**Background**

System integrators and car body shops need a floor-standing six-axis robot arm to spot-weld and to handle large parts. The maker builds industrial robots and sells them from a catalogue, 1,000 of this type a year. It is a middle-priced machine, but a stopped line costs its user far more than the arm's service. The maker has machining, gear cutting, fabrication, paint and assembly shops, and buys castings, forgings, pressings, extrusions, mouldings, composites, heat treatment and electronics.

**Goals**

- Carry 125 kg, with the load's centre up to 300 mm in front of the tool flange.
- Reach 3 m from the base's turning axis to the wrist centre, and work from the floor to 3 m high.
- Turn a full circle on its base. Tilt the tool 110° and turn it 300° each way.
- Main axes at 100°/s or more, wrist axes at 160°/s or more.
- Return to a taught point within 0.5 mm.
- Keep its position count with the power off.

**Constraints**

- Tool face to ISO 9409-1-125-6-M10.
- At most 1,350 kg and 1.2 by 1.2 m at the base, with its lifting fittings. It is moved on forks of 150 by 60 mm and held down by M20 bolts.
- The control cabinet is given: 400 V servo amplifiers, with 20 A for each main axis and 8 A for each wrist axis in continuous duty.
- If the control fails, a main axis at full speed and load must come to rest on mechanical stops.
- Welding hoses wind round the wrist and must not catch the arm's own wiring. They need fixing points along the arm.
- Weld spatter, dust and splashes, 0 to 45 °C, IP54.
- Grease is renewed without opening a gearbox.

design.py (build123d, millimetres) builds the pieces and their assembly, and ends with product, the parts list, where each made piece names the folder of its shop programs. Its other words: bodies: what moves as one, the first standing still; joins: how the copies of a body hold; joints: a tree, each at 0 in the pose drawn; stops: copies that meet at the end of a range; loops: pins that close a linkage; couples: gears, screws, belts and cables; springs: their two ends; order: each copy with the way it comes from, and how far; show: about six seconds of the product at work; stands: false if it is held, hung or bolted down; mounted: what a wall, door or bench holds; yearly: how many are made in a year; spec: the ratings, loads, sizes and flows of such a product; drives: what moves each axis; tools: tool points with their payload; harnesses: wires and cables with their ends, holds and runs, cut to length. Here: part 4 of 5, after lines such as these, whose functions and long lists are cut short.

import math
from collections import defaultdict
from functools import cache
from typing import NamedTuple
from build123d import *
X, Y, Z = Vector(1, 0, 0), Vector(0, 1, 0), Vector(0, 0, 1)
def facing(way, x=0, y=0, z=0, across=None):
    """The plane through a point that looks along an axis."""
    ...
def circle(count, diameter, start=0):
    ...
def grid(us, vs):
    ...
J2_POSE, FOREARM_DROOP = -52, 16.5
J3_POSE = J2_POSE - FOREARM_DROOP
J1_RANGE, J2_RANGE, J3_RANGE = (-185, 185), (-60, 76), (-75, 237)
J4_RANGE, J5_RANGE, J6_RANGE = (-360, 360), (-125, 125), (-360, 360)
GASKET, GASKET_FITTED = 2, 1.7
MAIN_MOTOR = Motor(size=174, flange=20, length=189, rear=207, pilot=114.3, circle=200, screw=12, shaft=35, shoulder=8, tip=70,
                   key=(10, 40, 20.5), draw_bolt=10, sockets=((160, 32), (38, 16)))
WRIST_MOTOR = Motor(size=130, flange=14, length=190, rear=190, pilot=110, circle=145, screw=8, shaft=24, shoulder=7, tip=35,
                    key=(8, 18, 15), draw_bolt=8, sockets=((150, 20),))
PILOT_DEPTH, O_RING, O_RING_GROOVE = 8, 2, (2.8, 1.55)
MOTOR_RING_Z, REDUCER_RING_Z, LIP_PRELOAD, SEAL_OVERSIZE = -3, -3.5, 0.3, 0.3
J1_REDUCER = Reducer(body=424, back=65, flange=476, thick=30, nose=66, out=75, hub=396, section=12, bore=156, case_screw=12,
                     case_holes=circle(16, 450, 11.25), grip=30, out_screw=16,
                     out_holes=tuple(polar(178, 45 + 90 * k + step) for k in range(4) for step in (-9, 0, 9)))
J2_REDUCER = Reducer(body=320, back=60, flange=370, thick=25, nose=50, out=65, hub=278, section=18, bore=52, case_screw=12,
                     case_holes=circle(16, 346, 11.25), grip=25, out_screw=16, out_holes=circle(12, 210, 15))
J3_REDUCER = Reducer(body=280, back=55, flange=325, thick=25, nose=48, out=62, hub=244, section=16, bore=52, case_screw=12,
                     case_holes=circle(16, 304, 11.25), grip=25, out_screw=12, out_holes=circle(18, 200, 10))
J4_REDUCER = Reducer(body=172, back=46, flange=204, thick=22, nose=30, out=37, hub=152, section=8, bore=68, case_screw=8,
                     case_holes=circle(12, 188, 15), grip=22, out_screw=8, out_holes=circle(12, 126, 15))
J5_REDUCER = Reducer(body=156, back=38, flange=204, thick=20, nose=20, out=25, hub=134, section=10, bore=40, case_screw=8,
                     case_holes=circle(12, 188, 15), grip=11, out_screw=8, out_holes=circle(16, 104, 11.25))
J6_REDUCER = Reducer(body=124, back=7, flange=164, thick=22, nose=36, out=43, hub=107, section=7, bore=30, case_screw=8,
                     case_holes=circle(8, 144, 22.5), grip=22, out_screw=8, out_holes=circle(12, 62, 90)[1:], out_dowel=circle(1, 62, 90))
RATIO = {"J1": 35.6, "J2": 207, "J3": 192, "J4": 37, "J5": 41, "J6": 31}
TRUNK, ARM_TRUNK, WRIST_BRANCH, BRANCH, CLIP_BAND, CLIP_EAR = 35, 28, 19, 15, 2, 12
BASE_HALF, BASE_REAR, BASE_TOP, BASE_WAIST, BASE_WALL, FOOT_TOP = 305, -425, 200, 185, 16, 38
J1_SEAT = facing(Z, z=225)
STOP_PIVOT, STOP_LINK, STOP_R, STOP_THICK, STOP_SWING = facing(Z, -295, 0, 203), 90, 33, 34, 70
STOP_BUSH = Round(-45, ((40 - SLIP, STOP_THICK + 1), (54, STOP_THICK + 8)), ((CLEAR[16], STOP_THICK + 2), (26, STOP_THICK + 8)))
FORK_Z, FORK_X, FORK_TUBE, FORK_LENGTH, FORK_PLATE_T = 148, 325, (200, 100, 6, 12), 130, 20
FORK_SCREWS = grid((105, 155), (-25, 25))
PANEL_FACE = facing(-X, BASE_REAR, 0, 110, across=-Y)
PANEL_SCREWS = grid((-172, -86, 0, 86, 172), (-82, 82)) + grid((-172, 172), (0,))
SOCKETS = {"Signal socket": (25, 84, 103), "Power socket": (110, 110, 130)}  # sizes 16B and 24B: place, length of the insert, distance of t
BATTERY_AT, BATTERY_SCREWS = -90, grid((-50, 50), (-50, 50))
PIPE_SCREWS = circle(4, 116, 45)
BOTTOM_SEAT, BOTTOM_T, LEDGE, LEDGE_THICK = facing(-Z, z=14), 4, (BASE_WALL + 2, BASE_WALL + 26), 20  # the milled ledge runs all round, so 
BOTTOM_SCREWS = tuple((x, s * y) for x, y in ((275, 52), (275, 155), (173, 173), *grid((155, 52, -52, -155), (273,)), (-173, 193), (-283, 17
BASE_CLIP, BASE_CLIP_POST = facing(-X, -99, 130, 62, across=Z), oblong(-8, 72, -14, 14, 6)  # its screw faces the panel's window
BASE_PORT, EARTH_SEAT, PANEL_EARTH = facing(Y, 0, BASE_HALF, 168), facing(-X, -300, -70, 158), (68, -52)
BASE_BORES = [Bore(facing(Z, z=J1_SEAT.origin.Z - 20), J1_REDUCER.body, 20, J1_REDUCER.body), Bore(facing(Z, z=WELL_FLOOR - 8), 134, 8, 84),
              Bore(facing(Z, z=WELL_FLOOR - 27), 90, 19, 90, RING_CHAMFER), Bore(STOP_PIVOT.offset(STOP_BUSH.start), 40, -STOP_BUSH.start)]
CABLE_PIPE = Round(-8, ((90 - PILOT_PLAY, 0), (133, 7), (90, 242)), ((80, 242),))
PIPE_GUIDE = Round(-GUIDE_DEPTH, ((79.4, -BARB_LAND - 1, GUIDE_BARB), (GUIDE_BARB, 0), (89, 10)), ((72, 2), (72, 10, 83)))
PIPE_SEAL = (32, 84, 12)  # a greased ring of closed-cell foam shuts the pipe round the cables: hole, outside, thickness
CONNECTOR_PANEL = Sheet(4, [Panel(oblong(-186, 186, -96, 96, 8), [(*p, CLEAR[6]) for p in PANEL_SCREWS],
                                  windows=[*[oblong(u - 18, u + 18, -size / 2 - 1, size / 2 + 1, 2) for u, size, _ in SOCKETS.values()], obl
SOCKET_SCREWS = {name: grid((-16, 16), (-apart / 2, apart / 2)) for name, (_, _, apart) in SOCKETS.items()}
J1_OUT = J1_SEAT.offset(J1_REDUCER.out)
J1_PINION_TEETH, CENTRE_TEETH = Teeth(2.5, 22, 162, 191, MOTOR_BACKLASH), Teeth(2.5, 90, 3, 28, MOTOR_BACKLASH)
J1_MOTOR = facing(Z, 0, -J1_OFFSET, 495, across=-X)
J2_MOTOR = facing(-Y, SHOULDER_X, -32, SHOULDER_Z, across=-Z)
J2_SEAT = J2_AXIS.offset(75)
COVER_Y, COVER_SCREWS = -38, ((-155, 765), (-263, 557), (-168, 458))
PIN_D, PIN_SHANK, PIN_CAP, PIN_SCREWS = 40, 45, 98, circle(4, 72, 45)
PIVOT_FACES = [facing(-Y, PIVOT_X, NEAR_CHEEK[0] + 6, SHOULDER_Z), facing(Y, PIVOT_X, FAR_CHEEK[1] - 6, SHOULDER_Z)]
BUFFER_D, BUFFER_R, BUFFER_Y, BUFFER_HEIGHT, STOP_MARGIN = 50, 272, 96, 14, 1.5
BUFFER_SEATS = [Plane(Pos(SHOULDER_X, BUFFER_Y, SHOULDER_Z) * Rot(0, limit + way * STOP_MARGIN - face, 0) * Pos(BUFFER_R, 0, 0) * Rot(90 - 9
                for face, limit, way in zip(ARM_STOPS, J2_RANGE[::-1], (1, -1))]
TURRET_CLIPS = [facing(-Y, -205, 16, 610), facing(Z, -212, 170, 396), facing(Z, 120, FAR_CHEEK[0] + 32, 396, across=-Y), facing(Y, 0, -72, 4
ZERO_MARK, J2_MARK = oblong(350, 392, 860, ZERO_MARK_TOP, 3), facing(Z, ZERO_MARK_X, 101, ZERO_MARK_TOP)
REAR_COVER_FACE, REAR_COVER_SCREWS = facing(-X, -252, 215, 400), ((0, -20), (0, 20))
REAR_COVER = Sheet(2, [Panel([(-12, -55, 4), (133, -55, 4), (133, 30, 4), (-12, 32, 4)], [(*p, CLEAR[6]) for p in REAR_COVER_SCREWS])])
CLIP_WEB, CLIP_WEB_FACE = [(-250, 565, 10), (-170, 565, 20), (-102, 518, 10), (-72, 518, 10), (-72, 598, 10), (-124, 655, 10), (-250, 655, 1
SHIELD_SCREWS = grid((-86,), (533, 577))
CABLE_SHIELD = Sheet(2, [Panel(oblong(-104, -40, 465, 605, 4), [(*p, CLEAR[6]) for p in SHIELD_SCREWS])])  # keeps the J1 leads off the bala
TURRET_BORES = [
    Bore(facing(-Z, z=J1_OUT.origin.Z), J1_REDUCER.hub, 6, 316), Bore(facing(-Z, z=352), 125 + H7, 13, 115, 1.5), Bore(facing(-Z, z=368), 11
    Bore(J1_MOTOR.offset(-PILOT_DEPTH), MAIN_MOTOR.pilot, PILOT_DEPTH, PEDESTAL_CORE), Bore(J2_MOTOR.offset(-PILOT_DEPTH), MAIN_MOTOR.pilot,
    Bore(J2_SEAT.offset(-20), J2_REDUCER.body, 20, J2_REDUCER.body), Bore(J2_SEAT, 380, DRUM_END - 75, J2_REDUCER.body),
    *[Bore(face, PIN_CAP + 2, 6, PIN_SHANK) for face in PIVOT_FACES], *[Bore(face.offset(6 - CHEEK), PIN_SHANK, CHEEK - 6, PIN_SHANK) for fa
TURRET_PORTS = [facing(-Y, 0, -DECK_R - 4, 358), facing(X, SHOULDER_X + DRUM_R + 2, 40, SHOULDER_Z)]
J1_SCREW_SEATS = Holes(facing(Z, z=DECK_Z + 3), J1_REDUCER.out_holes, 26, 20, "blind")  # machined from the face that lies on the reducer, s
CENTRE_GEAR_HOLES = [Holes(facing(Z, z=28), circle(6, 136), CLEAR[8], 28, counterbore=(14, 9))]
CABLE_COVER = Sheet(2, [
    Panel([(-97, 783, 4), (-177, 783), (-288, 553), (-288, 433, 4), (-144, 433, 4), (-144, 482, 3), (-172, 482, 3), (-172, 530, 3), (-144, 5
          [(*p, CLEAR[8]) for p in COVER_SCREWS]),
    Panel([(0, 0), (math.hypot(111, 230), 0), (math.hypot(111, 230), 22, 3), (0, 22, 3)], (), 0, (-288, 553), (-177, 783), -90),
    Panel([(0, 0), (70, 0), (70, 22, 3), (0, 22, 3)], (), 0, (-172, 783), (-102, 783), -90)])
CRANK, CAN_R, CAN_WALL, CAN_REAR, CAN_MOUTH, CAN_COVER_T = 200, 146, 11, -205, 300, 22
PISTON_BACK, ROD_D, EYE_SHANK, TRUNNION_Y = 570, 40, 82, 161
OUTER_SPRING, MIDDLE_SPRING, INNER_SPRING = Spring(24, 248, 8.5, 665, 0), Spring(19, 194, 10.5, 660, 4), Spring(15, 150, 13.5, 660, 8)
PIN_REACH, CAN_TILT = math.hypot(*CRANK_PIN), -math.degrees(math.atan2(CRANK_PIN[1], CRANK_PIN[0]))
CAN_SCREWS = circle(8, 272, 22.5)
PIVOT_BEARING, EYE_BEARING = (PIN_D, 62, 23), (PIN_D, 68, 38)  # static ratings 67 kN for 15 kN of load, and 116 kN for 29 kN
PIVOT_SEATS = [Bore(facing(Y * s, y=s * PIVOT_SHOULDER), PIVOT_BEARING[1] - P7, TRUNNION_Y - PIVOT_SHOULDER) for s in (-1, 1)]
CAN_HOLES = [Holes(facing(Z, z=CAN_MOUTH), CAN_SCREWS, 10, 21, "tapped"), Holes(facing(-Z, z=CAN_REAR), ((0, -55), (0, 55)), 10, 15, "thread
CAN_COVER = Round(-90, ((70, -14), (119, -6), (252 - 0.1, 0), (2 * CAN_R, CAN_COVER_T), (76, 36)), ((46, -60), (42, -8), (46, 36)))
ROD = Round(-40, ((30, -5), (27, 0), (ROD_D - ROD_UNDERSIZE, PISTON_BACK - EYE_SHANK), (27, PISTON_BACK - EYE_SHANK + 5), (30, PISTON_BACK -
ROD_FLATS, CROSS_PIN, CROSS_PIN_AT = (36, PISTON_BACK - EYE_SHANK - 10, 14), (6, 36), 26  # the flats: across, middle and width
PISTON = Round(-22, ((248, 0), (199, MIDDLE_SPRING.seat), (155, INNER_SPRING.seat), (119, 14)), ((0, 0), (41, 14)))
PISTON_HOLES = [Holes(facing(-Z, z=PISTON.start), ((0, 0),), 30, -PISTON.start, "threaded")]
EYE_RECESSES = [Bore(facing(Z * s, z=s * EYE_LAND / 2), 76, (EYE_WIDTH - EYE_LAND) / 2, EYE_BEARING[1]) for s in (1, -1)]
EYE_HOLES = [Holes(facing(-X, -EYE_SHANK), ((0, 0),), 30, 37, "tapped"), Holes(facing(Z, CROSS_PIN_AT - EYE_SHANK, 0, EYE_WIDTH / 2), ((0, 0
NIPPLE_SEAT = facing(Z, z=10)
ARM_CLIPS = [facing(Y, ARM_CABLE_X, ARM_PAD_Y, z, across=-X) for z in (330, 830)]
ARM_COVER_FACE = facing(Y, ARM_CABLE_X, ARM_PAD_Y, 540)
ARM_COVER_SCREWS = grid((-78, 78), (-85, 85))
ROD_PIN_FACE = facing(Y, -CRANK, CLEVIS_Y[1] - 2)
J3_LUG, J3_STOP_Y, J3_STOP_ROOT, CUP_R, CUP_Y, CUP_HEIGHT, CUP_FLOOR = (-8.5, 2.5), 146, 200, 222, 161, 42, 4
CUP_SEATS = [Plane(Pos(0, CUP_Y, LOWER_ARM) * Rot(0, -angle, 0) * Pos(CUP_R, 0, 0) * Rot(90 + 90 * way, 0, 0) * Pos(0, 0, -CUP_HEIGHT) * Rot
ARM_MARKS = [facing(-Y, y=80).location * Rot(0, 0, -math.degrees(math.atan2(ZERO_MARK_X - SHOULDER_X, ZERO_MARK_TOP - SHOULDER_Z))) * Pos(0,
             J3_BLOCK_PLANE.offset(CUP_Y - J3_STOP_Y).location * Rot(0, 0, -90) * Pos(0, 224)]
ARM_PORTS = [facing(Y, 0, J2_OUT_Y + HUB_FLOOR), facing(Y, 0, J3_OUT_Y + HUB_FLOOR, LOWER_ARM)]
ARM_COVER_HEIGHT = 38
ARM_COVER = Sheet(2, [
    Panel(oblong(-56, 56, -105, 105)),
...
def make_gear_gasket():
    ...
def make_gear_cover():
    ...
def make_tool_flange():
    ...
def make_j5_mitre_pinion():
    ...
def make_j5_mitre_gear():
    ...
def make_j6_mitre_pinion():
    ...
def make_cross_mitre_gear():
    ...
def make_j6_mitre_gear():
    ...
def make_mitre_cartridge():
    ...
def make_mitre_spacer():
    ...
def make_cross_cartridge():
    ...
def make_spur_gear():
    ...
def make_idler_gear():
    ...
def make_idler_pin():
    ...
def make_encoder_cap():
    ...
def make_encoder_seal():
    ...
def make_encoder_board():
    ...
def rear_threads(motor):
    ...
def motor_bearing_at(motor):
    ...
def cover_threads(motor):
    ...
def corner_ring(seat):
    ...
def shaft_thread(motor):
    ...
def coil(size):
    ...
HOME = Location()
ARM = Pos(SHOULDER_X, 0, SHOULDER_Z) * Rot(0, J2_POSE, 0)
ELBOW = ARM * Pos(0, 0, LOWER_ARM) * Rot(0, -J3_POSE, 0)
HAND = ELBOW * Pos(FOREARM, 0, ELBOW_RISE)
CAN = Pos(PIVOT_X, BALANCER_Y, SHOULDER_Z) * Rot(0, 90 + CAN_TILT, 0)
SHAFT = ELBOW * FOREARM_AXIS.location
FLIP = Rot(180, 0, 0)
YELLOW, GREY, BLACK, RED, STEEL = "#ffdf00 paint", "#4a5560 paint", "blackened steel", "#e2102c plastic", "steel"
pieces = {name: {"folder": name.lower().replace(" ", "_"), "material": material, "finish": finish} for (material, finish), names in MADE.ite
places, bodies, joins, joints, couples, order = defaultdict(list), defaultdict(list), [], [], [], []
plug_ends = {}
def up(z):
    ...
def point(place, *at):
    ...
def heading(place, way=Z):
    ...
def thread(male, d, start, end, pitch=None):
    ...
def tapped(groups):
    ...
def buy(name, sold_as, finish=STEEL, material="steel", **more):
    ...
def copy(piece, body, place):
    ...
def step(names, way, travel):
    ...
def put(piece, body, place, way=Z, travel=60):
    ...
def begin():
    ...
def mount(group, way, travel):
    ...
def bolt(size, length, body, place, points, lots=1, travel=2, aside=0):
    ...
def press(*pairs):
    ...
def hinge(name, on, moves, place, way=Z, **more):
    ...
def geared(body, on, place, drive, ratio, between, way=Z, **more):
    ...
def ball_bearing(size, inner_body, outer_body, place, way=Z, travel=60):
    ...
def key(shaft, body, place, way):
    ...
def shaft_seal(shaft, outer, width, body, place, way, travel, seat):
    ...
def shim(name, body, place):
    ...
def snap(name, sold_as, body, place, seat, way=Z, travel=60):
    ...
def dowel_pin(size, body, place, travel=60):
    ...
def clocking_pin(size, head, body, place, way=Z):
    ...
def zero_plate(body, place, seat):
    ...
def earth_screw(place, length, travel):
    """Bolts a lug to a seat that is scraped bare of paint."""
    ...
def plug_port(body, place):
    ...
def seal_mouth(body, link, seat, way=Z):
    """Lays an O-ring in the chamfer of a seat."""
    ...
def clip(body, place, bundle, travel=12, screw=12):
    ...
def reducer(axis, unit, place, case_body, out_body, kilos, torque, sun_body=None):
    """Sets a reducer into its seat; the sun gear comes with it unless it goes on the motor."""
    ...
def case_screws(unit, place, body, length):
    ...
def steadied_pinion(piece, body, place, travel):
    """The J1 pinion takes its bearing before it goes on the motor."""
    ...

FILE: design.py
def motor(axis, spec, place, body, gear, bolt_seat, bolt_length, exits, clock=0, bearing_bodies=(), fit=put):
    """Builds a motor up with its gear, encoder and plugs, and bolts it on."""
    main = spec is MAIN_MOTOR
    kind, kilos = ("Main", 29) if main else ("Wrist", 12)
    sold_as = f"AC servo motor, {spec.size} flange, 400 V, {30 if main else 12} N m, 4000 rpm, with spring brake"
    half, rotor, turned_by = spec.size / 2, f"{axis} rotor", place * Rot(0, 0, clock)
    part = lambda what, share, *look, **more: buy(f"{kind} motor {what}", sold_as, *look, grams=round(1000 * kilos * share), **more)
    socket_threads = [thread(True, d, (half + SOCKET_HEIGHT, 0, z), (half + 4, 0, z), 1) for z, d in spec.sockets]
    housing = copy(part("housing", 0.18 if main else 0.2, "#15191f paint", "aluminium", threads=socket_threads + tapped(cover_threads(spec) if main else rear_threads(spec))), body, place)
    unit = [housing, copy(part("stator", 0.42, "copper"), body, place), copy(part("brake", 0.12), body, place),
            copy(part("rotor", 0.24, threads=tapped(shaft_thread(spec))), rotor, turned_by),
            *(copy(part("bearing", 0.01), on, place * up(z)) for z, on in zip(motor_bearing_at(spec), (*bearing_bodies, body, body)))]
    unit += [copy(buy(f"{kind} motor {what}", sold_as, "black rubber", "rubber NBR"), body, place * up(z)) for what, z in (("seal", -5), ("O-ring", MOTOR_RING_Z))]
    if main:
        unit.append(copy(part("end cover", 0.02, RED, "aluminium", threads=tapped(rear_threads(spec))), body, place))
    begin()
    step(unit, heading(place), 60)
    if main:
        bolt(5, 20, body, place * up(spec.rear - 5), END_COVER_SCREWS)
    pinion_name = fit(gear, rotor, turned_by * FLIP, travel=80)
    bolt(spec.draw_bolt, bolt_length, rotor, turned_by * FLIP * up(bolt_seat), [(0, 0)])
    rear = place * up(spec.rear)
    disc = put(buy("Code disc", "reflective absolute code disc 26 on its hub, bore 10", "aluminium", "aluminium"), rotor, rear)
    joins.extend([[disc, unit[3], "glue"], [put(buy("Encoder magnet", "diametric NdFeB magnet 8 x 2.5"), rotor, rear), disc, "glue"]])
    begin()
    board = put("Encoder board", body, rear * up(BOARD_Z))
    mouth = ENCODER_MOUTH.origin
    socket = put(buy("Encoder socket", "shielded M12 8-pin angled board socket with through-hole pins, its metal shell with two fixing ears", "nickel", "zinc", grams=24, threads=[thread(True, 12, mouth, mouth - X * 11, 1)]), body, rear)
    joins.append([socket, board, "solder"])
    put("Encoder seal", body, rear, X, 20)
    mount(f"{axis} encoder", heading(place), 40)
    bolt(3, 8, body, rear * up(BOARD_Z + BOARD_T), BOARD_SCREWS)
    bolt(3, 10, body, rear * up(BOARD_Z + BOARD_T + SOCKET_EAR), SOCKET_EARS)
    put("Encoder cap", body, rear)
    bolt(4, 12, body, rear * up(CAP_EAR), CAP_SCREWS)
    mount(f"{axis} motor", heading(place), 230)
    bolt(spec.screw, 40 if main else 25, body, place * up(spec.flange), circle(4, spec.circle, 45))
    mouths = [place * facing(X, half + SOCKET_HEIGHT, 0, z, across=-Z).location for z, _ in spec.sockets] + [rear * ENCODER_MOUTH.location]
    kinds = (("Power plug", "power", "M40 4"), ("Brake plug", "brake", "M17 2")) if main else (("Wrist power plug", "power", "M17 6"),)
    for (piece, use, family), at, swing in zip((*kinds, ("Encoder plug", "encoder", "M12 8")), mouths, exits):
        size, across, height, reach = PLUGS[piece]
        seat = at * Rot(0, 0, swing)
        buy(piece, f"keyed elbow {piece.lower()} with coupling nut M{size} x 1", "#1d2733 paint", "aluminium", threads=[thread(False, size, (0, 0, -10), (0, 0, 0), 1)])
        plug_ends[f"{axis} {use}"] = {"on": socket if use == "encoder" else housing, "drawn": put(piece, body, seat, travel=11), "by": family,
                                      "at": point(seat, reach, 0, height), "out": heading(seat, X)}
    motor_parts[axis] = [housing, unit[3]]
    return pinion_name


def meshing(wheel, pinion_count, toward):
    """The angle of a pinion's first tooth, when it stands at an angle from its wheel's first tooth."""
    return toward + 180 + 180 / pinion_count + toward * wheel / pinion_count


motor_parts = {}

# ---------------------------------------------------------------- J1
order.append({"put": [copy("Base", "base", HOME)]})
put("Bottom gasket", "base", BOTTOM_SEAT.location, travel=20)
put("Bottom cover", "base", BOTTOM_SEAT.location * up(GASKET_FITTED), travel=20)
bolt(6, 16, "base", BOTTOM_SEAT.location * up(GASKET_FITTED + BOTTOM_T), BOTTOM_SCREWS)
seal_mouth("base", HOME, BASE_BORES[2])
begin()
PIPE_AT = BASE_BORES[1].plane.location
put("Cable pipe", "base", PIPE_AT)
press((put("Pipe seal", "base", PIPE_AT * up(CABLE_PIPE.outer[-1][1] + PIPE_GUIDE.start - PIPE_SEAL[2])), "Cable pipe-1"))
joins.extend([put("Pipe guide", "base", PIPE_AT * mouth_at), "Cable pipe-1", "snap"] for mouth_at in (up(CABLE_PIPE.outer[-1][1]), up(CABLE_PIPE.start) * FLIP))
mount("cable pipe", heading(HOME), 120)
bolt(6, 16, "base", PIPE_AT * up(7), PIPE_SCREWS)
reducer("J1", J1_REDUCER, J1_SEAT.location, "base", "turret", 88, 3100, "J1 centre gear")
case_screws(J1_REDUCER, J1_SEAT.location, "base", 50)
CENTRE = J1_OUT.location * up(2)
put("Centre gear", "J1 centre gear", CENTRE, travel=120)
bolt(8, 30, "J1 centre gear", CENTRE * up(19), CENTRE_GEAR_HOLES[0].points)
press((ball_bearing("6820", "J1 centre gear", "turret", CENTRE * up(37))[0], "Centre gear-1"))
put("Swing stop", "swing stop", STOP_PIVOT.location)
put("Stop bush", "base", STOP_PIVOT.location)
bolt(16, 110, "base", STOP_PIVOT.location * up(STOP_BUSH.inner[0][1]), [(0, 0)])
begin()
put("Turret", "turret", HOME)
shaft_seal(90, 115, 12, "turret", TURRET_BORES[2].plane.location * up(12) * FLIP, -Z, 130, "Turret-1")
put("Cable shield", "turret", CLIP_WEB_FACE.location, travel=60)
bolt(6, 12, "turret", CLIP_WEB_FACE.location * up(CABLE_SHIELD.thickness), SHIELD_SCREWS, travel=80)
mount("turret", heading(HOME), 200)  # down two guide rods in the carrier's threads
bolt(16, 90, "turret", J1_SCREW_SEATS.plane.location * up(-J1_SCREW_SEATS.depth), J1_REDUCER.out_holes, lots=12, travel=39)
hinge("J1", "base", "turret", J1_OUT.location, range=list(J1_RANGE))
geared("J1 centre gear", "turret", CENTRE, "J1", RATIO["J1"], ("J1 reducer sun-1", "J1 reducer carrier-1"), unit=True)
hinge("swing stop", "base", "swing stop", STOP_PIVOT.location, range=[-STOP_SWING, STOP_SWING], holds_by="load")  # it lies free until the turret's lug pushes it
motor("J1", MAIN_MOTOR, J1_MOTOR.location, "turret", "J1 pinion", 179, 130, (0, -90, -75), meshing(CENTRE_TEETH.count, J1_PINION_TEETH.count, -90) - 180, fit=steadied_pinion)
geared("J1 rotor", "turret", J1_MOTOR.location, "J1 centre gear", -CENTRE_TEETH.count / J1_PINION_TEETH.count, ("J1 pinion-1", "Centre gear-1"))

# ---------------------------------------------------------------- J2
reducer("J2", J2_REDUCER, J2_SEAT.location, "turret", "lower arm", 66, 4900)
case_screws(J2_REDUCER, J2_SEAT.location, "turret", 45)
put("Lower arm", "lower arm", ARM, Y, 400)
bolt(16, 55, "lower arm", ARM * ARM_PORTS[0].location * up(-1), J2_REDUCER.out_holes)
for seat in CUP_SEATS:
    put("Crush cup", "lower arm", ARM * seat.location, travel=10)
    bolt(8, 16, "lower arm", ARM * seat.location * up(CUP_FLOOR), [(0, 0)], travel=CUP_HEIGHT)
places["J2 reducer carrier"][0] *= Rot(0, 0, J2_POSE)
motor("J2", MAIN_MOTOR, J2_MOTOR.location, "turret", "J2 reducer sun", 113, 60, (-90, -130, -90))
hinge("J2", "turret", "lower arm", J2_SEAT.location, range=[a - J2_POSE for a in J2_RANGE])
geared("J2 rotor", "turret", J2_MOTOR.location, "J2", RATIO["J2"], ("J2 reducer sun-1", "J2 reducer carrier-1"), -Z, unit=True)

# ---------------------------------------------------------------- balancer
ROD_AT, EYE_AT = CAN * up(PIN_REACH - PISTON_BACK), CAN * facing(Y, z=PIN_REACH, across=Z).location
buy("Pivot bearing", "needle bearing NA4908-RS with inner ring, sealed outward, {} x {} x {}".format(*PIVOT_BEARING))
buy("Eye bearing", "sealed full-complement roller bearing NNF5008-2LS, {} x {} x {}".format(*EYE_BEARING))
buy("Grease nipple", "grease nipple M8, DIN 71412 A, straight", "zinc steel", threads=[thread(True, 8, (0, 0, 0), (0, 0, -5.5))])
buy("Rod bush", "oiled sintered bronze bush 40 x 46 x 30", "brass", "bronze")
buy("Piston nut", "thin hexagon nut ISO 8675 M30 x 2", threads=[thread(False, 30, (0, 0, 0), (0, 0, 15))])  # locks the piston on its thread
pieces["Balancer piston"]["threads"] = tapped(PISTON_HOLES)
pieces["Balancer rod"]["threads"] = [thread(True, 30, (0, 0, ROD.start), (0, 0, ROD.outer[0][1])), thread(True, 30, (0, 0, ROD.outer[3][1]), (0, 0, ROD.outer[4][1]))]
pieces["Rod eye"]["threads"] = tapped(EYE_HOLES[:1])
begin()
put("Balancer can", "balancer", CAN)
for seat in PIVOT_SEATS:
    press((put("Pivot bearing", "balancer", CAN * seat.plane.location), "Balancer can-1"))
    snap("Circlip 62", "bore circlip DIN 472 62 x 2, groove 65 x 2.15", "balancer", CAN * seat.plane.location * up(PIVOT_BEARING[2] + 0.05), "Balancer can-1")
begin()
put("Balancer rod", "balancer rod", ROD_AT)
put("Balancer piston", "balancer rod", ROD_AT, -Z)
put("Piston nut", "balancer rod", ROD_AT * up(PISTON.start) * FLIP)
mount("piston", heading(CAN), 450)
SPRINGS = {"Inner spring": INNER_SPRING, "Middle spring": MIDDLE_SPRING, "Outer spring": OUTER_SPRING}

for spring_name, spring_size in SPRINGS.items():
    buy(spring_name, "hot-coiled compression spring, 51CrV4, preset and shot-peened, bar {}, outside {}, {} active coils, free length {}, ends closed and ground".format(*spring_size)
        + ", left-hand" * (spring_size is MIDDLE_SPRING), BLACK, "spring steel",
        grams=round(7.85e-3 * (math.pi * spring_size.wire / 2) ** 2 * (spring_size.outside - spring_size.wire) * (spring_size.coils + 1.5)))
    put(spring_name, "balancer", ROD_AT * up(spring_size.seat), travel=560)
begin()
put("Balancer cover", "balancer", CAN * up(CAN_MOUTH))
press(*((put("Rod bush", "balancer", CAN * up(CAN_MOUTH + z), way), "Balancer cover-1") for z, way in ((CAN_COVER.start, -Z), (CAN_COVER.inner[1][1], Z))))
mount("balancer cover", heading(CAN), 320)  # in a press, against the springs
bolt(10, 30, "balancer", CAN * up(CAN_MOUTH + CAN_COVER_T - 10), CAN_SCREWS)
put("Rod eye", "balancer rod", EYE_AT, X)
press((put(buy("Cross pin", "slotted spring pin ISO 8752, {} x {}".format(*CROSS_PIN), BLACK, "spring steel"), "balancer rod", EYE_AT * Pos(CROSS_PIN_AT - EYE_SHANK, 0)), "Rod eye-1"),
      (put("Eye bearing", "balancer rod", EYE_AT), "Rod eye-1"))
for seat in EYE_RECESSES:
    snap("Snap ring 68", "shaft snap ring SW 68, groove 65.8", "balancer rod", EYE_AT * seat.plane.location * up(0.05), "Eye bearing-1")
mount("balancer", heading(CAN, -Z), 700)  # it is pinned on with the arm upright, the piston jacked off the floor by two screws through the dome
for pin_name, pin_body, pin_at in (*(("Pivot pin", "turret", face.location) for face in PIVOT_FACES), ("Rod pin", "lower arm", ARM * ROD_PIN_FACE.location)):
    put(pin_name, pin_body, pin_at, travel=120)
    bolt(6, 16, pin_body, pin_at * up(4), PIN_SCREWS)
    put("Grease nipple", pin_body, pin_at * NIPPLE_SEAT.location, travel=10)
bolt(10, 12, "balancer", CAN * CAN_HOLES[1].plane.location, CAN_HOLES[1].points)  # they close the jacking holes
hinge("balancer swing", "turret", "balancer", CAN, Y)
joints.append({"name": "balancer stroke", "type": "slide", "on": "balancer", "moves": "balancer rod", "at": point(CAN, 0, 0, CAN_MOUTH), "axis": heading(CAN)})

# ---------------------------------------------------------------- J3
begin()
put("Elbow housing", "elbow", ELBOW)
elbow_holds = {name: clip("elbow", ELBOW * seat.location, bundle) for name, (seat, bundle) in ELBOW_CLIPS.items()}
reducer("J3", J3_REDUCER, ELBOW * J3_SEAT.location, "elbow", "lower arm", 42, 4000)
case_screws(J3_REDUCER, ELBOW * J3_SEAT.location, "elbow", 45)
places["J3 reducer carrier"][0] *= Rot(0, 0, J3_POSE)
mount("elbow", heading(ELBOW, -Y), 150)
bolt(12, 50, "lower arm", ARM * ARM_PORTS[1].location * up(-1), J3_REDUCER.out_holes)
motor("J3", MAIN_MOTOR, ELBOW * J3_MOTOR.location, "elbow", "J3 reducer sun", 113, 60, (90, 130, 90))
# J3 has all of this range only with the lower arm forward; further back the controller stops the forearm short of balancer and base
hinge("J3", "lower arm", "elbow", ELBOW * J3_SEAT.location, -Z, range=[a - J3_POSE for a in J3_RANGE])
geared("J3 rotor", "elbow", ELBOW * J3_MOTOR.location, "J3", RATIO["J3"], ("J3 reducer sun-1", "J3 reducer carrier-1"), -Z, unit=True)

# ---------------------------------------------------------------- forearm with its three shafts
press((dowel_pin(DOWEL, "elbow", SHAFT * Pos(*DOWEL_AT, GEARBOX_FRONT)), "Elbow housing-1"))
put(buy("Wave washer", "wave spring washer for bearing 6201, 31.6 x 26.4 x 0.4, 50 N", BLACK, "spring steel", flexible=True), "elbow", SHAFT * up(SHAFT_TAIL - TAIL_FLOAT), travel=130)
begin()
put("Forearm", "elbow", ELBOW)
seal_mouth("elbow", ELBOW, ELBOW_BORES[6], -Z)
for j, size, z, outside, around in (("J4", "6911", 267, "elbow", "Forearm-1"), ("J5", "6708", 224, "J4 shaft", "J4 rear stub-1"), ("J6", "6804", 193, "J5 shaft", "J5 rear stub-1")):
    begin()
    tube_end = SHAFT * up(SHAFT_TUBES[j][3])
    tube_name, shaft_name, front_name = put(f"{j} shaft tube", f"{j} shaft", SHAFT), put(f"{j} rear stub", f"{j} shaft", SHAFT, -Z), put(f"{j} front stub", f"{j} shaft", tube_end)
    joins += [[stub_name, tube_name, "weld"] for stub_name in (shaft_name, front_name)]  # orbital TIG, dressed flush
    inner_ring, outer_ring = ball_bearing(size, f"{j} shaft", outside, SHAFT * up(z), -Z)
    joins += [[inner_ring, shaft_name, "press"], [outer_ring, around, "glue"]]  # the outer ring slides in, with retaining compound
    key(shaft_name, f"{j} shaft", SHAFT, SHAFT_KEYWAYS[j])
    if j in STUB_SEALS:
        shaft_seal(*STUB_SEALS[j][:3], f"{j} shaft", tube_end * up(STUB_SEALS[j][3]) * FLIP, -Z, 110, front_name)
    if j == "J5":
        press((put(buy("Needle bearing 17", "drawn-cup needle bearing HK1712, 17 x 23 x 12"), "J5 shaft", tube_end * up(J6_STEADY), travel=110), front_name))
    press((put(f"{j} wheel", f"{j} shaft", SHAFT, -Z), shaft_name))
    mount(f"{j} shaft", heading(SHAFT, -Z), 1350)
press((ball_bearing("6804", "J6 shaft", "elbow", SHAFT * up(REAR_STUBS["J6"].start), -Z)[0], "J6 rear stub-1"))
shaft_seal(60, 80, 8, "elbow", SHAFT * up(SEAL_WEB) * FLIP, -Z, 200, "Forearm-1")
mount("forearm", heading(SHAFT), 200)
buy("Thick washer", "thick washer DIN 6340, {} x {} x {}, hardened".format(*THICK_WASHER), BLACK)
for at in FOREARM_SCREWS:
    put("Thick washer", "elbow", SHAFT * Pos(*at, WASHER_SEAT), travel=10)
bolt(10, 40, "elbow", SHAFT * up(WASHER_SEAT + THICK_WASHER[2]), FOREARM_SCREWS, lots=4)
reducer("J4", J4_REDUCER, HAND * J4_SEAT.location, "elbow", "wrist roll", 14, 980, "J4 shaft")
case_screws(J4_REDUCER, HAND * J4_SEAT.location, "elbow", 55)  # tightened to 25 kN

SHARES = {"J4": (), "J5": ("J5 rotor with J4",), "J6": ("J6 rotor with J4", "J6 rotor with J5")}
for j, draw_bolt, swings in (("J4", 80, (15, 45)), ("J5", 60, (-45, -60)), ("J6", 35, (0, -50))):
    first_tooth = meshing(WHEEL_COUNT, PINION_COUNT, MOTOR_ANGLE[j])
    motor(j, WRIST_MOTOR, ELBOW * WRIST_MOTORS[j].location, "elbow", f"{j} pinion", PINIONS[j].inner[1][1], draw_bolt, swings, (270 if j == "J4" else 180) - first_tooth, SHARES[j])

# ---------------------------------------------------------------- wrist
BACKWARD, NEARWARD = HAND * facing(-X).location, HAND * facing(-Y, across=Z).location
CROSS_AT = {"J6 cross shaft": HAND * facing(Y, across=Z).location, "J6 second shaft": HAND * facing(Y, 2 * SPUR_STEP, across=Z).location}
IDLER_AT, LAST_MITRE = HAND * facing(Y, SPUR_STEP).location, HAND * facing(X, 2 * SPUR_STEP).location
J5_AT, J6_AT = HAND * J5_SEAT.location, HAND * J6_SEAT.location
buy("Needle bearing 15", "drawn-cup needle bearing HK1516, 15 x 21 x 16")
buy("Thrust washer", "needle thrust bearing AXK1730, 17 x 30 x 2")
buy("Lock nut", "slotted lock nut KMK6 with its own locking screw, M30 x 1.5", threads=[thread(False, 30, (0, 0, 0), (0, 0, LOCK_NUT[1]), LOCK_THREAD[1])])
pieces["J5 mitre pinion"]["threads"] = [thread(True, 30, (0, 0, LOCK_THREAD[2]), (0, 0, LOCK_THREAD[3]), LOCK_THREAD[1])]
begin()
put("Roll housing", "wrist roll", HAND)
begin()
put("Mitre cartridge", "wrist roll", BACKWARD)
press((ball_bearing("6006", "J5 shaft", "wrist roll", BACKWARD * up(MITRE_CARTRIDGE.start), -Z, 90)[1], "Mitre cartridge-1"))
put("Mitre spacer", "J5 shaft", BACKWARD, travel=140)
press((ball_bearing("6006", "J5 shaft", "wrist roll", BACKWARD * up(MITRE_SPACER.outer[0][1]), Z, 90)[1], "Mitre cartridge-1"))
shim("Shim 30", "J5 shaft", BACKWARD * up(MITRE_CARTRIDGE.start))
put("J5 mitre pinion", "J5 shaft", BACKWARD, -Z, 150)
put("Lock nut", "J5 shaft", BACKWARD * up(LOCK_NUT_AT), travel=70)
press(*((put("Needle bearing 17", "J5 shaft", BACKWARD * up(z), -Z, 110), "J5 mitre pinion-1") for z in (113, 37)))
put(buy("Race washer", "hardened and ground bearing washer LS1730, {} x {} x {}".format(*RACE_WASHER)), "J5 shaft", BACKWARD * up(RACE_FACE), -Z)
put("Thrust washer", "J6 shaft with J5", BACKWARD * up(SMALL_MITRE.end + 0.02), -Z)
put("J6 mitre pinion", "J6 shaft", BACKWARD, -Z, 210)
snap("Circlip", "shaft circlip DIN 471 17 x 1, groove 16.2 x 1.1", "J6 shaft", BACKWARD * up(CIRCLIP_GROOVE.low + 0.05), "J6 mitre pinion-1")
put("J6 coupling", "J6 shaft", BACKWARD)
mount("mitre cartridge", heading(BACKWARD), 200)
bolt(4, 12, "wrist roll", BACKWARD * up(CARTRIDGE_END - 4), MITRE_CARTRIDGE_SCREWS)
plug_port("wrist roll", HAND * ROLL_PORT.location)
begin()
reducer("J5", J5_REDUCER, J5_AT, "wrist roll", "wrist pitch", 11, 980, "J5 sun")
places["J5 reducer sun"][0] *= Rot(0, 0, 90)
begin()
key(put("J5 mitre gear", "J5 sun", NEARWARD), "J5 sun", NEARWARD, J5_GEAR_KEYWAY)
mount("J5 mitre gear", heading(NEARWARD, -Z), 60)
mount("J5 reducer", heading(J5_AT), 100)
case_screws(J5_REDUCER, J5_AT, "wrist roll", 25)
press((ball_bearing("6911", "wrist pitch", "wrist roll", HAND * ROLL_BORES[-1].plane.location)[1], "Roll housing-1"))
shaft_seal(55, 80, 8, "wrist roll", HAND * facing(Y, y=ROLL_FAR - 8).location, Z, 30, "Roll housing-1")
begin()
put("Pitch housing", "wrist pitch", HAND)
put("Idler pin", "wrist pitch", IDLER_AT)
for cross, cross_at in CROSS_AT.items():
    begin()
    cartridge_name = put("Cross cartridge", "wrist pitch", cross_at)
    cross_bearings = [ball_bearing("6002", cross, "wrist pitch", cross_at * up(z), side_in) for z, side_in in ((CROSS_CARTRIDGE.start, -Z), (CROSS_CARTRIDGE.inner[1][1], Z))]
    put(buy("O-ring 52", f"O-ring 52 x {O_RING}, NBR", "black rubber", "rubber NBR"), "wrist pitch", cross_at * up(CROSS_RING_Z), -Z)
    shim("Shim 15", cross, cross_at * up(CROSS_CARTRIDGE.start))
    mitre_name = put("Cross mitre gear", cross, cross_at, -Z, 90)
    key(mitre_name, cross, cross_at, CROSS_KEYWAY)
    mount(cross, heading(cross_at), 100)
    bolt(5, 12, "wrist pitch", cross_at * up(CASE_FLOOR + 6), CARTRIDGE_SCREWS)
    press((put("Spur gear", cross, cross_at), mitre_name), *(pair for rings in cross_bearings for pair in zip(rings, (mitre_name, cartridge_name))))
begin()
press((put("Idler gear", "J6 idler", IDLER_AT), put("Needle bearing 15", "J6 idler", IDLER_AT * up(SPUR_TEETH.start + 1))))
mount("idler", heading(IDLER_AT), 40)
LID_AT = HAND * facing(Y, y=CASE_Y[1]).location
put("Gear gasket", "wrist pitch", LID_AT)
put("Gear cover", "wrist pitch", LID_AT * up(GASKET_FITTED))
bolt(5, 12, "wrist pitch", LID_AT * up(GASKET_FITTED + GEAR_COVER.thickness), CASE_SCREWS)
for seat in PITCH_PORTS:
    plug_port("wrist pitch", HAND * seat.location)
mount("pitch housing", heading(HAND, Y), 260)
put("Pitch arm", "wrist pitch", HAND, -Y, 80)
ROUND_COVER = HAND * facing(-Y, y=PITCH_ARM_Y[0]).location
bolt(8, 20, "wrist pitch", ROUND_COVER * up(-8.5), J5_REDUCER.out_holes)
press((dowel_pin(FOOT_DOWEL, "wrist pitch", J6_AT * Pos(*FOOT_DOWELS[0], FOOT_DOWEL[1] / 2 - FOOT_DOWEL_OUT - FRONT_THICK)), "Pitch housing-1"),
      (clocking_pin(FOOT_DOWEL, FOOT_DOWEL_OUT, "wrist pitch", J6_AT * Pos(*FOOT_DOWELS[1], -FRONT_THICK) * FLIP, -Z), "Pitch housing-1"))
bolt(10, 25, "wrist pitch", J6_AT * up(-12), PITCH_ARM_SCREWS)
seal_mouth("wrist pitch", HAND, PITCH_ARM_BORES[1])
put("Wrist cover", "wrist pitch", ROUND_COVER)
bolt(5, 12, "wrist pitch", ROUND_COVER * up(3), WRIST_COVER_SCREWS)
plug_port("wrist pitch", ROUND_COVER * up(7))
begin()
reducer("J6", J6_REDUCER, J6_AT, "wrist pitch", "flange", 6, 490, "J6 sun")
begin()
key(put("J6 mitre gear", "J6 sun", LAST_MITRE), "J6 sun", LAST_MITRE, J6_GEAR_KEYWAY)
mount("J6 mitre gear", heading(LAST_MITRE, -Z), 60)
mount("J6 reducer", heading(J6_AT), 60)
case_screws(J6_REDUCER, J6_AT, "wrist pitch", 35)
press((clocking_pin(FLANGE_DOWEL, FLANGE_DOWEL[1] / 2, "flange", J6_AT * Pos(*J6_REDUCER.out_dowel[0], J6_REDUCER.out)), "J6 reducer carrier-1"))
put("Tool flange", "flange", J6_AT * up(J6_REDUCER.out))
bolt(8, 20, "flange", J6_AT * up(J6_REDUCER.out + FLANGE_FLOOR.origin.Z - 8.5), J6_REDUCER.out_holes)
plug_port("flange", J6_AT * up(J6_REDUCER.out + FLANGE_FLOOR.origin.Z - 3.5))
mount("wrist", heading(SHAFT), 120)
bolt(8, 30, "wrist roll", HAND * facing(X, J4_OUT_X + ROLL_GRIP).location, J4_REDUCER.out_holes, lots=12, travel=10, aside=110)
press(("J5 mitre gear-1", "J5 reducer sun-1"), ("J6 mitre gear-1", "J6 reducer sun-1"), ("Idler pin-1", "Pitch housing-1"))

SPUR = WHEEL_COUNT / PINION_COUNT
MOTOR_AT = {j: ELBOW * plane.location for j, plane in WRIST_MOTORS.items()}
hinge("J4", "elbow", "wrist roll", HAND * J4_SEAT.location, range=list(J4_RANGE))
hinge("J5", "wrist roll", "wrist pitch", HAND, -Y, range=list(J5_RANGE))
hinge("J6", "wrist pitch", "flange", J6_AT, range=list(J6_RANGE))
geared("J4 shaft", "elbow", SHAFT * up(GEARBOX_FRONT), "J4", RATIO["J4"], ("J4 reducer sun-1", "J4 reducer carrier-1"), unit=True)
geared("J4 rotor", "elbow", MOTOR_AT["J4"], "J4 shaft", -SPUR, ("J4 pinion-1", "J4 wheel-1"), -Z)
geared("J5 sun", "wrist roll", J5_AT, "J5", RATIO["J5"], ("J5 reducer sun-1", "J5 reducer carrier-1"), unit=True)
geared("J5 shaft", "wrist roll", BACKWARD * up(90), "J5 sun", -1, ("J5 mitre pinion-1", "J5 mitre gear-1"))
geared("J5 rotor with J4", "elbow", MOTOR_AT["J5"], "J4", -SPUR, ("J5 pinion-1", "J5 wheel-1"), -Z)
geared("J5 rotor", "J5 rotor with J4", MOTOR_AT["J5"], "J5 shaft", SPUR, ("J5 pinion-1", "J5 wheel-1"), -Z)
geared("J6 sun", "wrist pitch", J6_AT * up(25), "J6", RATIO["J6"], ("J6 reducer sun-1", "J6 reducer carrier-1"), unit=True)
geared("J6 second shaft", "wrist pitch", CROSS_AT["J6 second shaft"] * up(55), "J6 sun", -1, ("Cross mitre gear-2", "J6 mitre gear-1"))
geared("J6 idler", "wrist pitch", IDLER_AT * up(SPUR_TEETH.start + 7), "J6 second shaft", -1, ("Idler gear-1", "Spur gear-2"))
geared("J6 cross shaft", "wrist pitch", CROSS_AT["J6 cross shaft"] * up(55), "J6 idler", -1, ("Spur gear-1", "Idler gear-1"))
geared("J6 shaft with J5", "J5 shaft", BACKWARD * up(32), "J5", 1 + RATIO["J5"], ("J6 mitre pinion-1", "Cross mitre gear-1"))
geared("J6 shaft", "J6 shaft with J5", BACKWARD * up(32), "J6 cross shaft", -1, ("J6 mitre pinion-1", "Cross mitre gear-1"))
geared("J6 rotor with J4", "elbow", MOTOR_AT["J6"], "J4", -SPUR, ("J6 pinion-1", "J6 wheel-1"), -Z)
geared("J6 rotor with J5", "J6 rotor with J4", MOTOR_AT["J6"], "J6 shaft with J5", SPUR / (1 + RATIO["J5"]), ("J6 pinion-1", "J6 wheel-1"), -Z)
geared("J6 rotor", "J6 rotor with J5", MOTOR_AT["J6"], "J6 shaft", SPUR, ("J6 pinion-1", "J6 wheel-1"), -Z)

# ---------------------------------------------------------------- stops, plugs, clips, panel and covers
buy("Buffer", f"urethane stop buffer {BUFFER_D} x {BUFFER_HEIGHT} with stud M10", "black rubber", "rubber", threads=[thread(True, 10, (0, 0, 0), (0, 0, -14))])
for seat in BUFFER_SEATS:
    put("Buffer", "turret", seat.location, travel=16)
zero_plate("turret", J2_MARK.location, "Turret-1")
zero_plate("elbow", ELBOW * J3_MARK, "Elbow housing-1")
for mark_at in ARM_MARKS:
    zero_plate("lower arm", ARM * mark_at, "Lower arm-1")
for port_body, link, seats in (("base", HOME, [BASE_PORT]), ("turret", HOME, TURRET_PORTS), ("lower arm", ARM, ARM_PORTS), ("elbow", ELBOW, ELBOW_PORTS + FOREARM_PORTS)):
    for seat in seats:
        plug_port(port_body, link * seat.location)
BRACKET = ELBOW * BRACKET_SEAT.location
put("Cable bracket", "elbow", BRACKET, travel=20)
bolt(6, 16, "elbow", BRACKET * up(CABLE_BRACKET.thickness), BRACKET_SCREWS)
holds = {"base clip": clip("base", BASE_CLIP.location, TRUNK), "window clip": clip("turret", TURRET_CLIPS[0].location, TRUNK, 90),
         "shelf clip": clip("turret", TURRET_CLIPS[1].location, ARM_TRUNK), "cheek clip": clip("turret", TURRET_CLIPS[2].location, ARM_TRUNK),
         "low arm clip": clip("lower arm", ARM * ARM_CLIPS[0].location, ARM_TRUNK), "high arm clip": clip("lower arm", ARM * ARM_CLIPS[1].location, ARM_TRUNK),
         "pedestal clip": clip("turret", TURRET_CLIPS[3].location, BRANCH, 40), "forearm clip": clip("elbow", BRACKET * BRACKET_CLIP.location, ARM_TRUNK, 90, 10), **elbow_holds}
plug_ends["base earth"] = earth_screw(facing(-X, *EARTH_SEAT.origin, across=Vector(0, -0.6, -0.8)).location, 16, 150)
PANEL_IN = PANEL_FACE.location * up(GASKET_FITTED)
PANEL_OUT = PANEL_IN * up(CONNECTOR_PANEL.thickness)
put("Panel gasket", "base", PANEL_FACE.location)
begin()
put("Connector panel", "base", PANEL_IN)
buy("Signal socket", "heavy-duty bulkhead connector 16B, 42 crimp contacts of 10 A, 250 V, with screen clamps and flange gasket, IP65", "aluminium", "aluminium", grams=260)
buy("Power socket", "heavy-duty modular bulkhead connector 24B, 12 crimp contacts of 40 A, 830 V, 24 of 16 A, 500 V, leading earth, screen clamps and flange gasket, IP65", "aluminium", "aluminium", grams=420)
for socket_name, (u, *_) in SOCKETS.items():
    put(socket_name, "base", PANEL_OUT * Pos(u, 0))
    bolt(4, 8, "base", PANEL_OUT * Pos(u, 0, 4), SOCKET_SCREWS[socket_name])
plug_ends["panel earth"] = earth_screw(PANEL_IN * Pos(*PANEL_EARTH) * FLIP * Rot(0, 0, -90), 10, 20)
put(buy("Battery box", "panel battery box with four D cells, a 0.5 A fuse and flange gasket, 6 V, IP65", "black plastic", "ABS", grams=720), "base", PANEL_OUT * Pos(BATTERY_AT, 0), travel=90)
bolt(4, 8, "base", PANEL_OUT * Pos(BATTERY_AT, 0, 4), BATTERY_SCREWS)
mount("panel", heading(PANEL_OUT), 100)
bolt(6, 16, "base", PANEL_OUT, PANEL_SCREWS)
put("Cable cover", "turret", facing(-Y, y=COVER_Y).location, travel=40)
bolt(8, 16, "turret", facing(-Y, y=COVER_Y - CABLE_COVER.thickness).location, COVER_SCREWS)
put("Rear cover", "turret", REAR_COVER_FACE.location, travel=20)
bolt(6, 12, "turret", REAR_COVER_FACE.location * up(REAR_COVER.thickness), REAR_COVER_SCREWS)
put("Arm cover", "lower arm", ARM * ARM_COVER_FACE.location * up(ARM_COVER_HEIGHT))
bolt(6, 12, "lower arm", ARM * ARM_COVER_FACE.location * up(ARM_COVER.thickness), ARM_COVER_SCREWS)
put("Elbow guard", "elbow", ELBOW * facing(-Y, y=GUARD_Y).location, travel=380)

bolt(6, 12, "elbow", ELBOW * up(ELBOW_TOP + GUARD.thickness), GUARD_SCREWS)
for tab in (GUARD_TAB, GUARD_FOOT_SCREW):
    bolt(6, 12, "elbow", ELBOW * facing(-Y, *tab).location * up(GUARD.thickness), [(0, 0)])
for number, (side, end) in enumerate(grid((1, -1), (-1, 1)), 1):
    fork_at = facing(Y * side, 0, side * BASE_HALF, FORK_Z, across=X * end).location
    begin()
    joins.append([put("Fork plate", "base", fork_at), put("Fork pocket", "base", Pos(end * FORK_X, side * (BASE_HALF + FORK_PLATE_T + FORK_TUBE[0] / 2), FORK_Z), Y * side), "weld"])  # MIG fillets
    mount(f"fork pocket {number}", heading(fork_at), 60)
    bolt(12, 35, "base", fork_at * up(FORK_PLATE_T), FORK_SCREWS)


# ================================================================ wiring
# The controller stands in its own cabinet with the fuses and the six servo amplifiers, and its stop button drops their contactor and the brakes.
#   400 V three-phase from each amplifier, 20 A (J1 to J3) or 8 A (J4 to J6) at rated torque and 1.5 N m/A, and up to 50 A or 20 A
#     for under a second to speed up: power socket, a screened single-core torsion cable for each phase
#   90 V DC from the brake outputs, 0.5 A each: power socket, a two-core cable to each motor
#   5 V from the axis board, 0.05 A each, and an RS-485 pair: signal socket, a screened cable of twisted pairs to each encoder board
#   6 V from the battery box, which keeps the turn counts: spliced into the encoder cables behind the signal socket
#   protective earth: a core to each motor, and from the power socket's leading earth contact, which bonds its housing, a lead each
#     to base and panel; the phases' screens are clamped to its frame and in the plugs
#   encoder screens: each drain wire goes on from the splices to the signal socket's screen clamp, and at the motor to the plug's shell
#     and pin 8, which the board joins to the socket's shell and the motor's housing
def on(link, *points):
    return [point(link, *p) for p in points]


ends = dict(plug_ends)
for use, socket_name, amps, mm2 in (("signal", "Signal socket", 10, 2.5), ("power", "Power socket", 40, 6)):
    ends[use] = {"on": "Connector panel-1", "drawn": f"{socket_name}-1", "by": "heavy-duty", "amps": amps, "mm2": mm2, "keyed": "two sizes of housing",
                 "at": point(PANEL_OUT, SOCKETS[socket_name][0], 0, -24), "out": heading(PANEL_OUT, -Z)}
ends["battery"] = {"on": "Battery box-1", "by": "lead", "at": point(PANEL_OUT, BATTERY_AT + 42, -20, -30), "out": heading(PANEL_OUT, X), "row": [0, 0, 1], "pitch": 4}
ends["splices"] = {"by": "strip", "at": [-335, 5 - SOCKETS["Signal socket"][0], 95], "along": heading(Rot(0, 20, 0), X)}
holds |= {name: {"at": point(link, *at), "along": heading(link, Vector(along).normalized())} for name, link, at, along in (
    ("panel fork", HOME, (-235, -85, 66), (1, -0.2, 0)), ("turret fork", HOME, (-205, -5, 560), -Z), ("J1 fork", HOME, (-135, -32, 500), (0.8, -0.9, -0.4)), ("J2 fork", HOME, (150, -140, 500), (1, -1, 0.3)),
    ("elbow fork", ELBOW, (174, -79, 29.5), (-1, -0.5, 0)))}
# A bow in the base lets the panel come out 100 mm. Across J1 the cables lie untied in an open braid that takes the chafing: each winds round the others
# in the pipe. The 530 mm on the axis and the bends at their ends take the turn, about 235 degrees a metre, so the phases run as single cores, which bear 340.
J1_RUN = ["base clip", 1540, [-85, 215, 58], [5, 238, 52], [85, 185, 48], [100, 95, 48], [52, 24, 52], [2, 0, 112], [0, 0, 220], [0, 0, 400], [0, 0, 642], [-30, 0, 700], [-105, -2, 718], [-175, -4, 690],
          "window clip", 50, "turret fork"]
TRUNK_RUNS = [
    ["turret fork", 270, [-208, 40, 452], "shelf clip", 450, [-175, 280, 415], [-40, 322, 425], [50, 366, 420], "cheek clip",
     800, [300, 385, 490], [350, 380, 670], [260, 350, 810], "low arm clip", 503, "high arm clip",
     900, [-440, 345, 1360], [-420, 370, 1490], [-280, 350, 1500], [-150, 220, 1390], "forearm clip", 255, *on(ELBOW, (298, 15, 85), (255, -38, 40)), "elbow clip", 25, "elbow fork"]]
TIED_RUNS = [
    ["power", 190, "panel fork"], ["signal", 75, "splices", 135, "panel fork"], ["panel fork", 380, [-165, -98, 60], [-95, -55, 55], [-100, 30, 58], "base clip"], ["turret fork", 100, "J1 fork"],
    ["turret fork", 280, [-160, -25, 490], [-80, -58, 445], "pedestal clip", 200, [90, -80, 465], "J2 fork"],
    ["elbow fork", 160, *on(ELBOW, (122, -122, 12)), "J3 clip"], ["elbow fork", 155, *on(ELBOW, (120, -124, 46)), "wrist clip", 75, "upper clip"]]
LEADS = [
    ["battery", 110, "splices"], ["power", 290, [-350, -150, 70], [-300, -165, 70], "base earth"], ["power", 130, [-375, -90, 125], "panel earth"],
    ["J1 fork", 205, [-122, -95, 495], [-155, -138, 535], "J1 power"], ["J1 fork", 90, "J1 brake"], ["J1 fork", 260, [-105, -55, 560], [-95, -60, 660], "J1 encoder"],
    ["J2 fork", 126, "J2 power"], ["J2 fork", 160, "J2 brake"], ["J2 fork", 210, "J2 encoder"],
    ["J3 clip", 158, *on(ELBOW, (108, -162, -118)), "J3 power"], ["J3 clip", 230, *on(ELBOW, (90, -125, -140)), "J3 brake"], ["J3 clip", 115, *on(ELBOW, (80, -185, -105)), "J3 encoder"],
    ["wrist clip", 106, "J6 power"], ["wrist clip", 185, *on(ELBOW, (10, -185, 125)), "J6 encoder"],
    ["upper clip", 135, "J5 power"], ["upper clip", 210, *on(ELBOW, (20, -185, 235)), "J5 encoder"],
    ["elbow fork", 315, *on(ELBOW, (122, -70, 45), (108, -10, 70), (100, 28, 130)), "J4 power"], ["upper clip", 295, *on(ELBOW, (60, -90, 225), (0, 0, 210)), "J4 encoder"]]
runs = [{"via": J1_RUN, "cover": "braid"}, *({"via": via, "cover": "sleeve"} for via in TRUNK_RUNS), *({"via": via, "cover": "ties"} for via in TIED_RUNS),
        *({"via": via, "cover": "sleeve"} if via[-1].endswith("power") else via for via in LEADS)]
PHASES, BRAKE = (("U", "brown"), ("V", "black"), ("W", "grey")), (("BK+", "red"), ("BK-", "blue"))
SIGNALS, BACKUP = (("5V", "brown"), ("0V", "white"), ("A", "green"), ("B", "yellow")), (("BAT+", "41", "pink"), ("BAT-", "42", "grey"))
motor_cables, wires = [], [[net, f"battery.{n}", f"splices.{pin}", f"AWG22 {colour}", 0.06] for n, (net, pin, colour) in enumerate(BACKUP, 1)]
wires += [["PE", f"power.PE{n}", f"{lug} earth.1", "6 mm2 green-yellow"] for n, lug in enumerate(("base", "panel"), 1)]
for k, j in enumerate(RATIO):
    big = j not in SHARES
    mm2, phase_amps = (6, 20) if big else (1.5, 8)
    for n, (net, colour) in enumerate(PHASES, 1):  # contacts 1 to 12 are the 40 A ones
        motor_cables.append({"kind": f"1x{mm2} screened PTFE robot cable", "from": "power", "to": f"{j} power", "cores": [[f"{j} {net}", str(4 * k + n), str(n), colour, phase_amps]]})
    wires.append([f"{j} PE", f"power.{4 * k + 4}", f"{j} power.4", f"{mm2} mm2 green-yellow PTFE flex"])
    brake = [[f"{j} {net}", str(24 + 2 * k + n), str(n if big else 4 + n), colour, 0.5] for n, (net, colour) in enumerate(BRAKE, 1)]
    motor_cables.append({"kind": "2x0.5 robot cable", "from": "power", "to": f"{j} brake" if big else f"{j} power", "cores": brake})
    signals = [[f"{j} {net}", str(4 * k + n), str(n), colour, 0.05] for n, (net, colour) in enumerate(SIGNALS, 1)]
    drain = [f"{j} screen", f"screen{k + 1}", "8", "black", 0]
    wires += [[net, f"signal.{pin}", f"splices.{pin}", f"0.25 mm2 {colour}", amps] for net, pin, _, colour, amps in (*signals, drain)]
    backup = [[net, pin, str(n), colour, 0.01] for n, (net, pin, colour) in enumerate(BACKUP, 5)]
    motor_cables.append({"kind": "3x2x0.25 screened PTFE robot cable", "from": "splices", "to": f"{j} encoder", "cores": [*signals, *backup, drain]})
harness = {"name": "Arm", "after": "@panel", "ends": ends, "holds": holds, "runs": runs, "cables": motor_cables, "wires": wires}


def every(name, piece):
    return [place * piece for place in places[name]]


if __name__ == "__main__":
    assembly = Compound(children=[
        *every("Base", make_base()),  # Base
        *every("Bottom cover", make_bottom_cover()),  # Bottom cover
        *every("Bottom gasket", make_bottom_gasket()),  # Bottom gasket
        *every("Panel gasket", make_panel_gasket()),  # Panel gasket
        *every("Pipe seal", make_pipe_seal()),  # Pipe seal
        *every("Cable pipe", make_cable_pipe()),  # Cable pipe
        *every("Pipe guide", make_pipe_guide()),  # Pipe guide
        *every("Centre gear", make_centre_gear()),  # Centre gear
        *every("Swing stop", make_swing_stop()),  # Swing stop
        *every("Stop bush", make_stop_bush()),  # Stop bush
        *every("Turret", make_turret()),  # Turret
        *every("J1 pinion", make_j1_pinion()),  # J1 pinion
        *every("Encoder board", make_encoder_board()),  # Encoder board
        *every("Encoder seal", make_encoder_seal()),  # Encoder seal
        *every("Encoder cap", make_encoder_cap()),  # Encoder cap
        *every("Lower arm", make_lower_arm()),  # Lower arm
        *every("Balancer can", make_balancer_can()),  # Balancer can
        *every("Balancer rod", make_balancer_rod()),  # Balancer rod
        *every("Balancer piston", make_balancer_piston()),  # Balancer piston
        *every("Inner spring", coil(INNER_SPRING)),  # Inner spring
        *every("Middle spring", coil(MIDDLE_SPRING)),  # Middle spring
        *every("Outer spring", coil(OUTER_SPRING)),  # Outer spring
        *every("Balancer cover", make_balancer_cover()),  # Balancer cover
        *every("Rod eye", make_rod_eye()),  # Rod eye
        *every("Pivot pin", make_pivot_pin()),  # Pivot pin
        *every("Rod pin", make_rod_pin()),  # Rod pin
        *every("Elbow housing", make_elbow_housing()),  # Elbow housing
        *every("Forearm", make_forearm()),  # Forearm
        *every("J4 shaft tube", make_j4_shaft_tube()),  # J4 shaft tube
        *every("J4 rear stub", make_j4_rear_stub()),  # J4 rear stub
        *every("J4 front stub", make_j4_front_stub()),  # J4 front stub
        *every("J4 wheel", make_j4_wheel()),  # J4 wheel
        *every("J5 shaft tube", make_j5_shaft_tube()),  # J5 shaft tube
        *every("J5 rear stub", make_j5_rear_stub()),  # J5 rear stub
        *every("J5 front stub", make_j5_front_stub()),  # J5 front stub
        *every("J5 wheel", make_j5_wheel()),  # J5 wheel
        *every("J6 shaft tube", make_j6_shaft_tube()),  # J6 shaft tube
        *every("J6 rear stub", make_j6_rear_stub()),  # J6 rear stub
        *every("J6 front stub", make_j6_front_stub()),  # J6 front stub
        *every("J6 coupling", make_j6_coupling()),  # J6 coupling
        *every("J6 wheel", make_j6_wheel()),  # J6 wheel
        *every("J4 pinion", make_j4_pinion()),  # J4 pinion
        *every("J5 pinion", make_j5_pinion()),  # J5 pinion
        *every("J6 pinion", make_j6_pinion()),  # J6 pinion
        *every("Roll housing", make_roll_housing()),  # Roll housing
        *every("Mitre cartridge", make_mitre_cartridge()),  # Mitre cartridge
        *every("Mitre spacer", make_mitre_spacer()),  # Mitre spacer
        *every("J5 mitre pinion", make_j5_mitre_pinion()),  # J5 mitre pinion
        *every("J6 mitre pinion", make_j6_mitre_pinion()),  # J6 mitre pinion
        *every("J5 mitre gear", make_j5_mitre_gear()),  # J5 mitre gear
        *every("Pitch housing", make_pitch_housing()),  # Pitch housing
        *every("Idler pin", make_idler_pin()),  # Idler pin
        *every("Cross cartridge", make_cross_cartridge()),  # Cross cartridge
        *every("Cross mitre gear", make_cross_mitre_gear()),  # Cross mitre gear
        *every("Spur gear", make_spur_gear()),  # Spur gear
        *every("Idler gear", make_idler_gear()),  # Idler gear
        *every("Gear gasket", make_gear_gasket()),  # Gear gasket
        *every("Gear cover", make_gear_cover()),  # Gear cover
        *every("Pitch arm", make_pitch_arm()),  # Pitch arm
        *every("Wrist cover", make_wrist_cover()),  # Wrist cover
        *every("J6 mitre gear", make_j6_mitre_gear()),  # J6 mitre gear
        *every("Tool flange", make_tool_flange()),  # Tool flange
        *every("Crush cup", make_crush_cup()),  # Crush cup
        *every("Zero plate", make_zero_plate()),  # Zero plate
        *every("Cable bracket", make_cable_bracket()),  # Cable bracket
        *every("Connector panel", make_connector_panel()),  # Connector panel
        *every("Cable cover", make_cable_cover()),  # Cable cover
        *every("Cable shield", make_cable_shield()),  # Cable shield
        *every("Rear cover", make_rear_cover()),  # Rear cover
        *every("Arm cover", make_arm_cover()),  # Arm cover
        *every("Elbow guard", make_elbow_guard()),  # Elbow guard
        *every("Fork plate", make_fork_plate()),  # Fork plate
        *every("Fork pocket", make_fork_pocket()),  # Fork pocket
        *every("O-ring 89", corner_ring(BASE_BORES[2].d)),  # O-ring 89
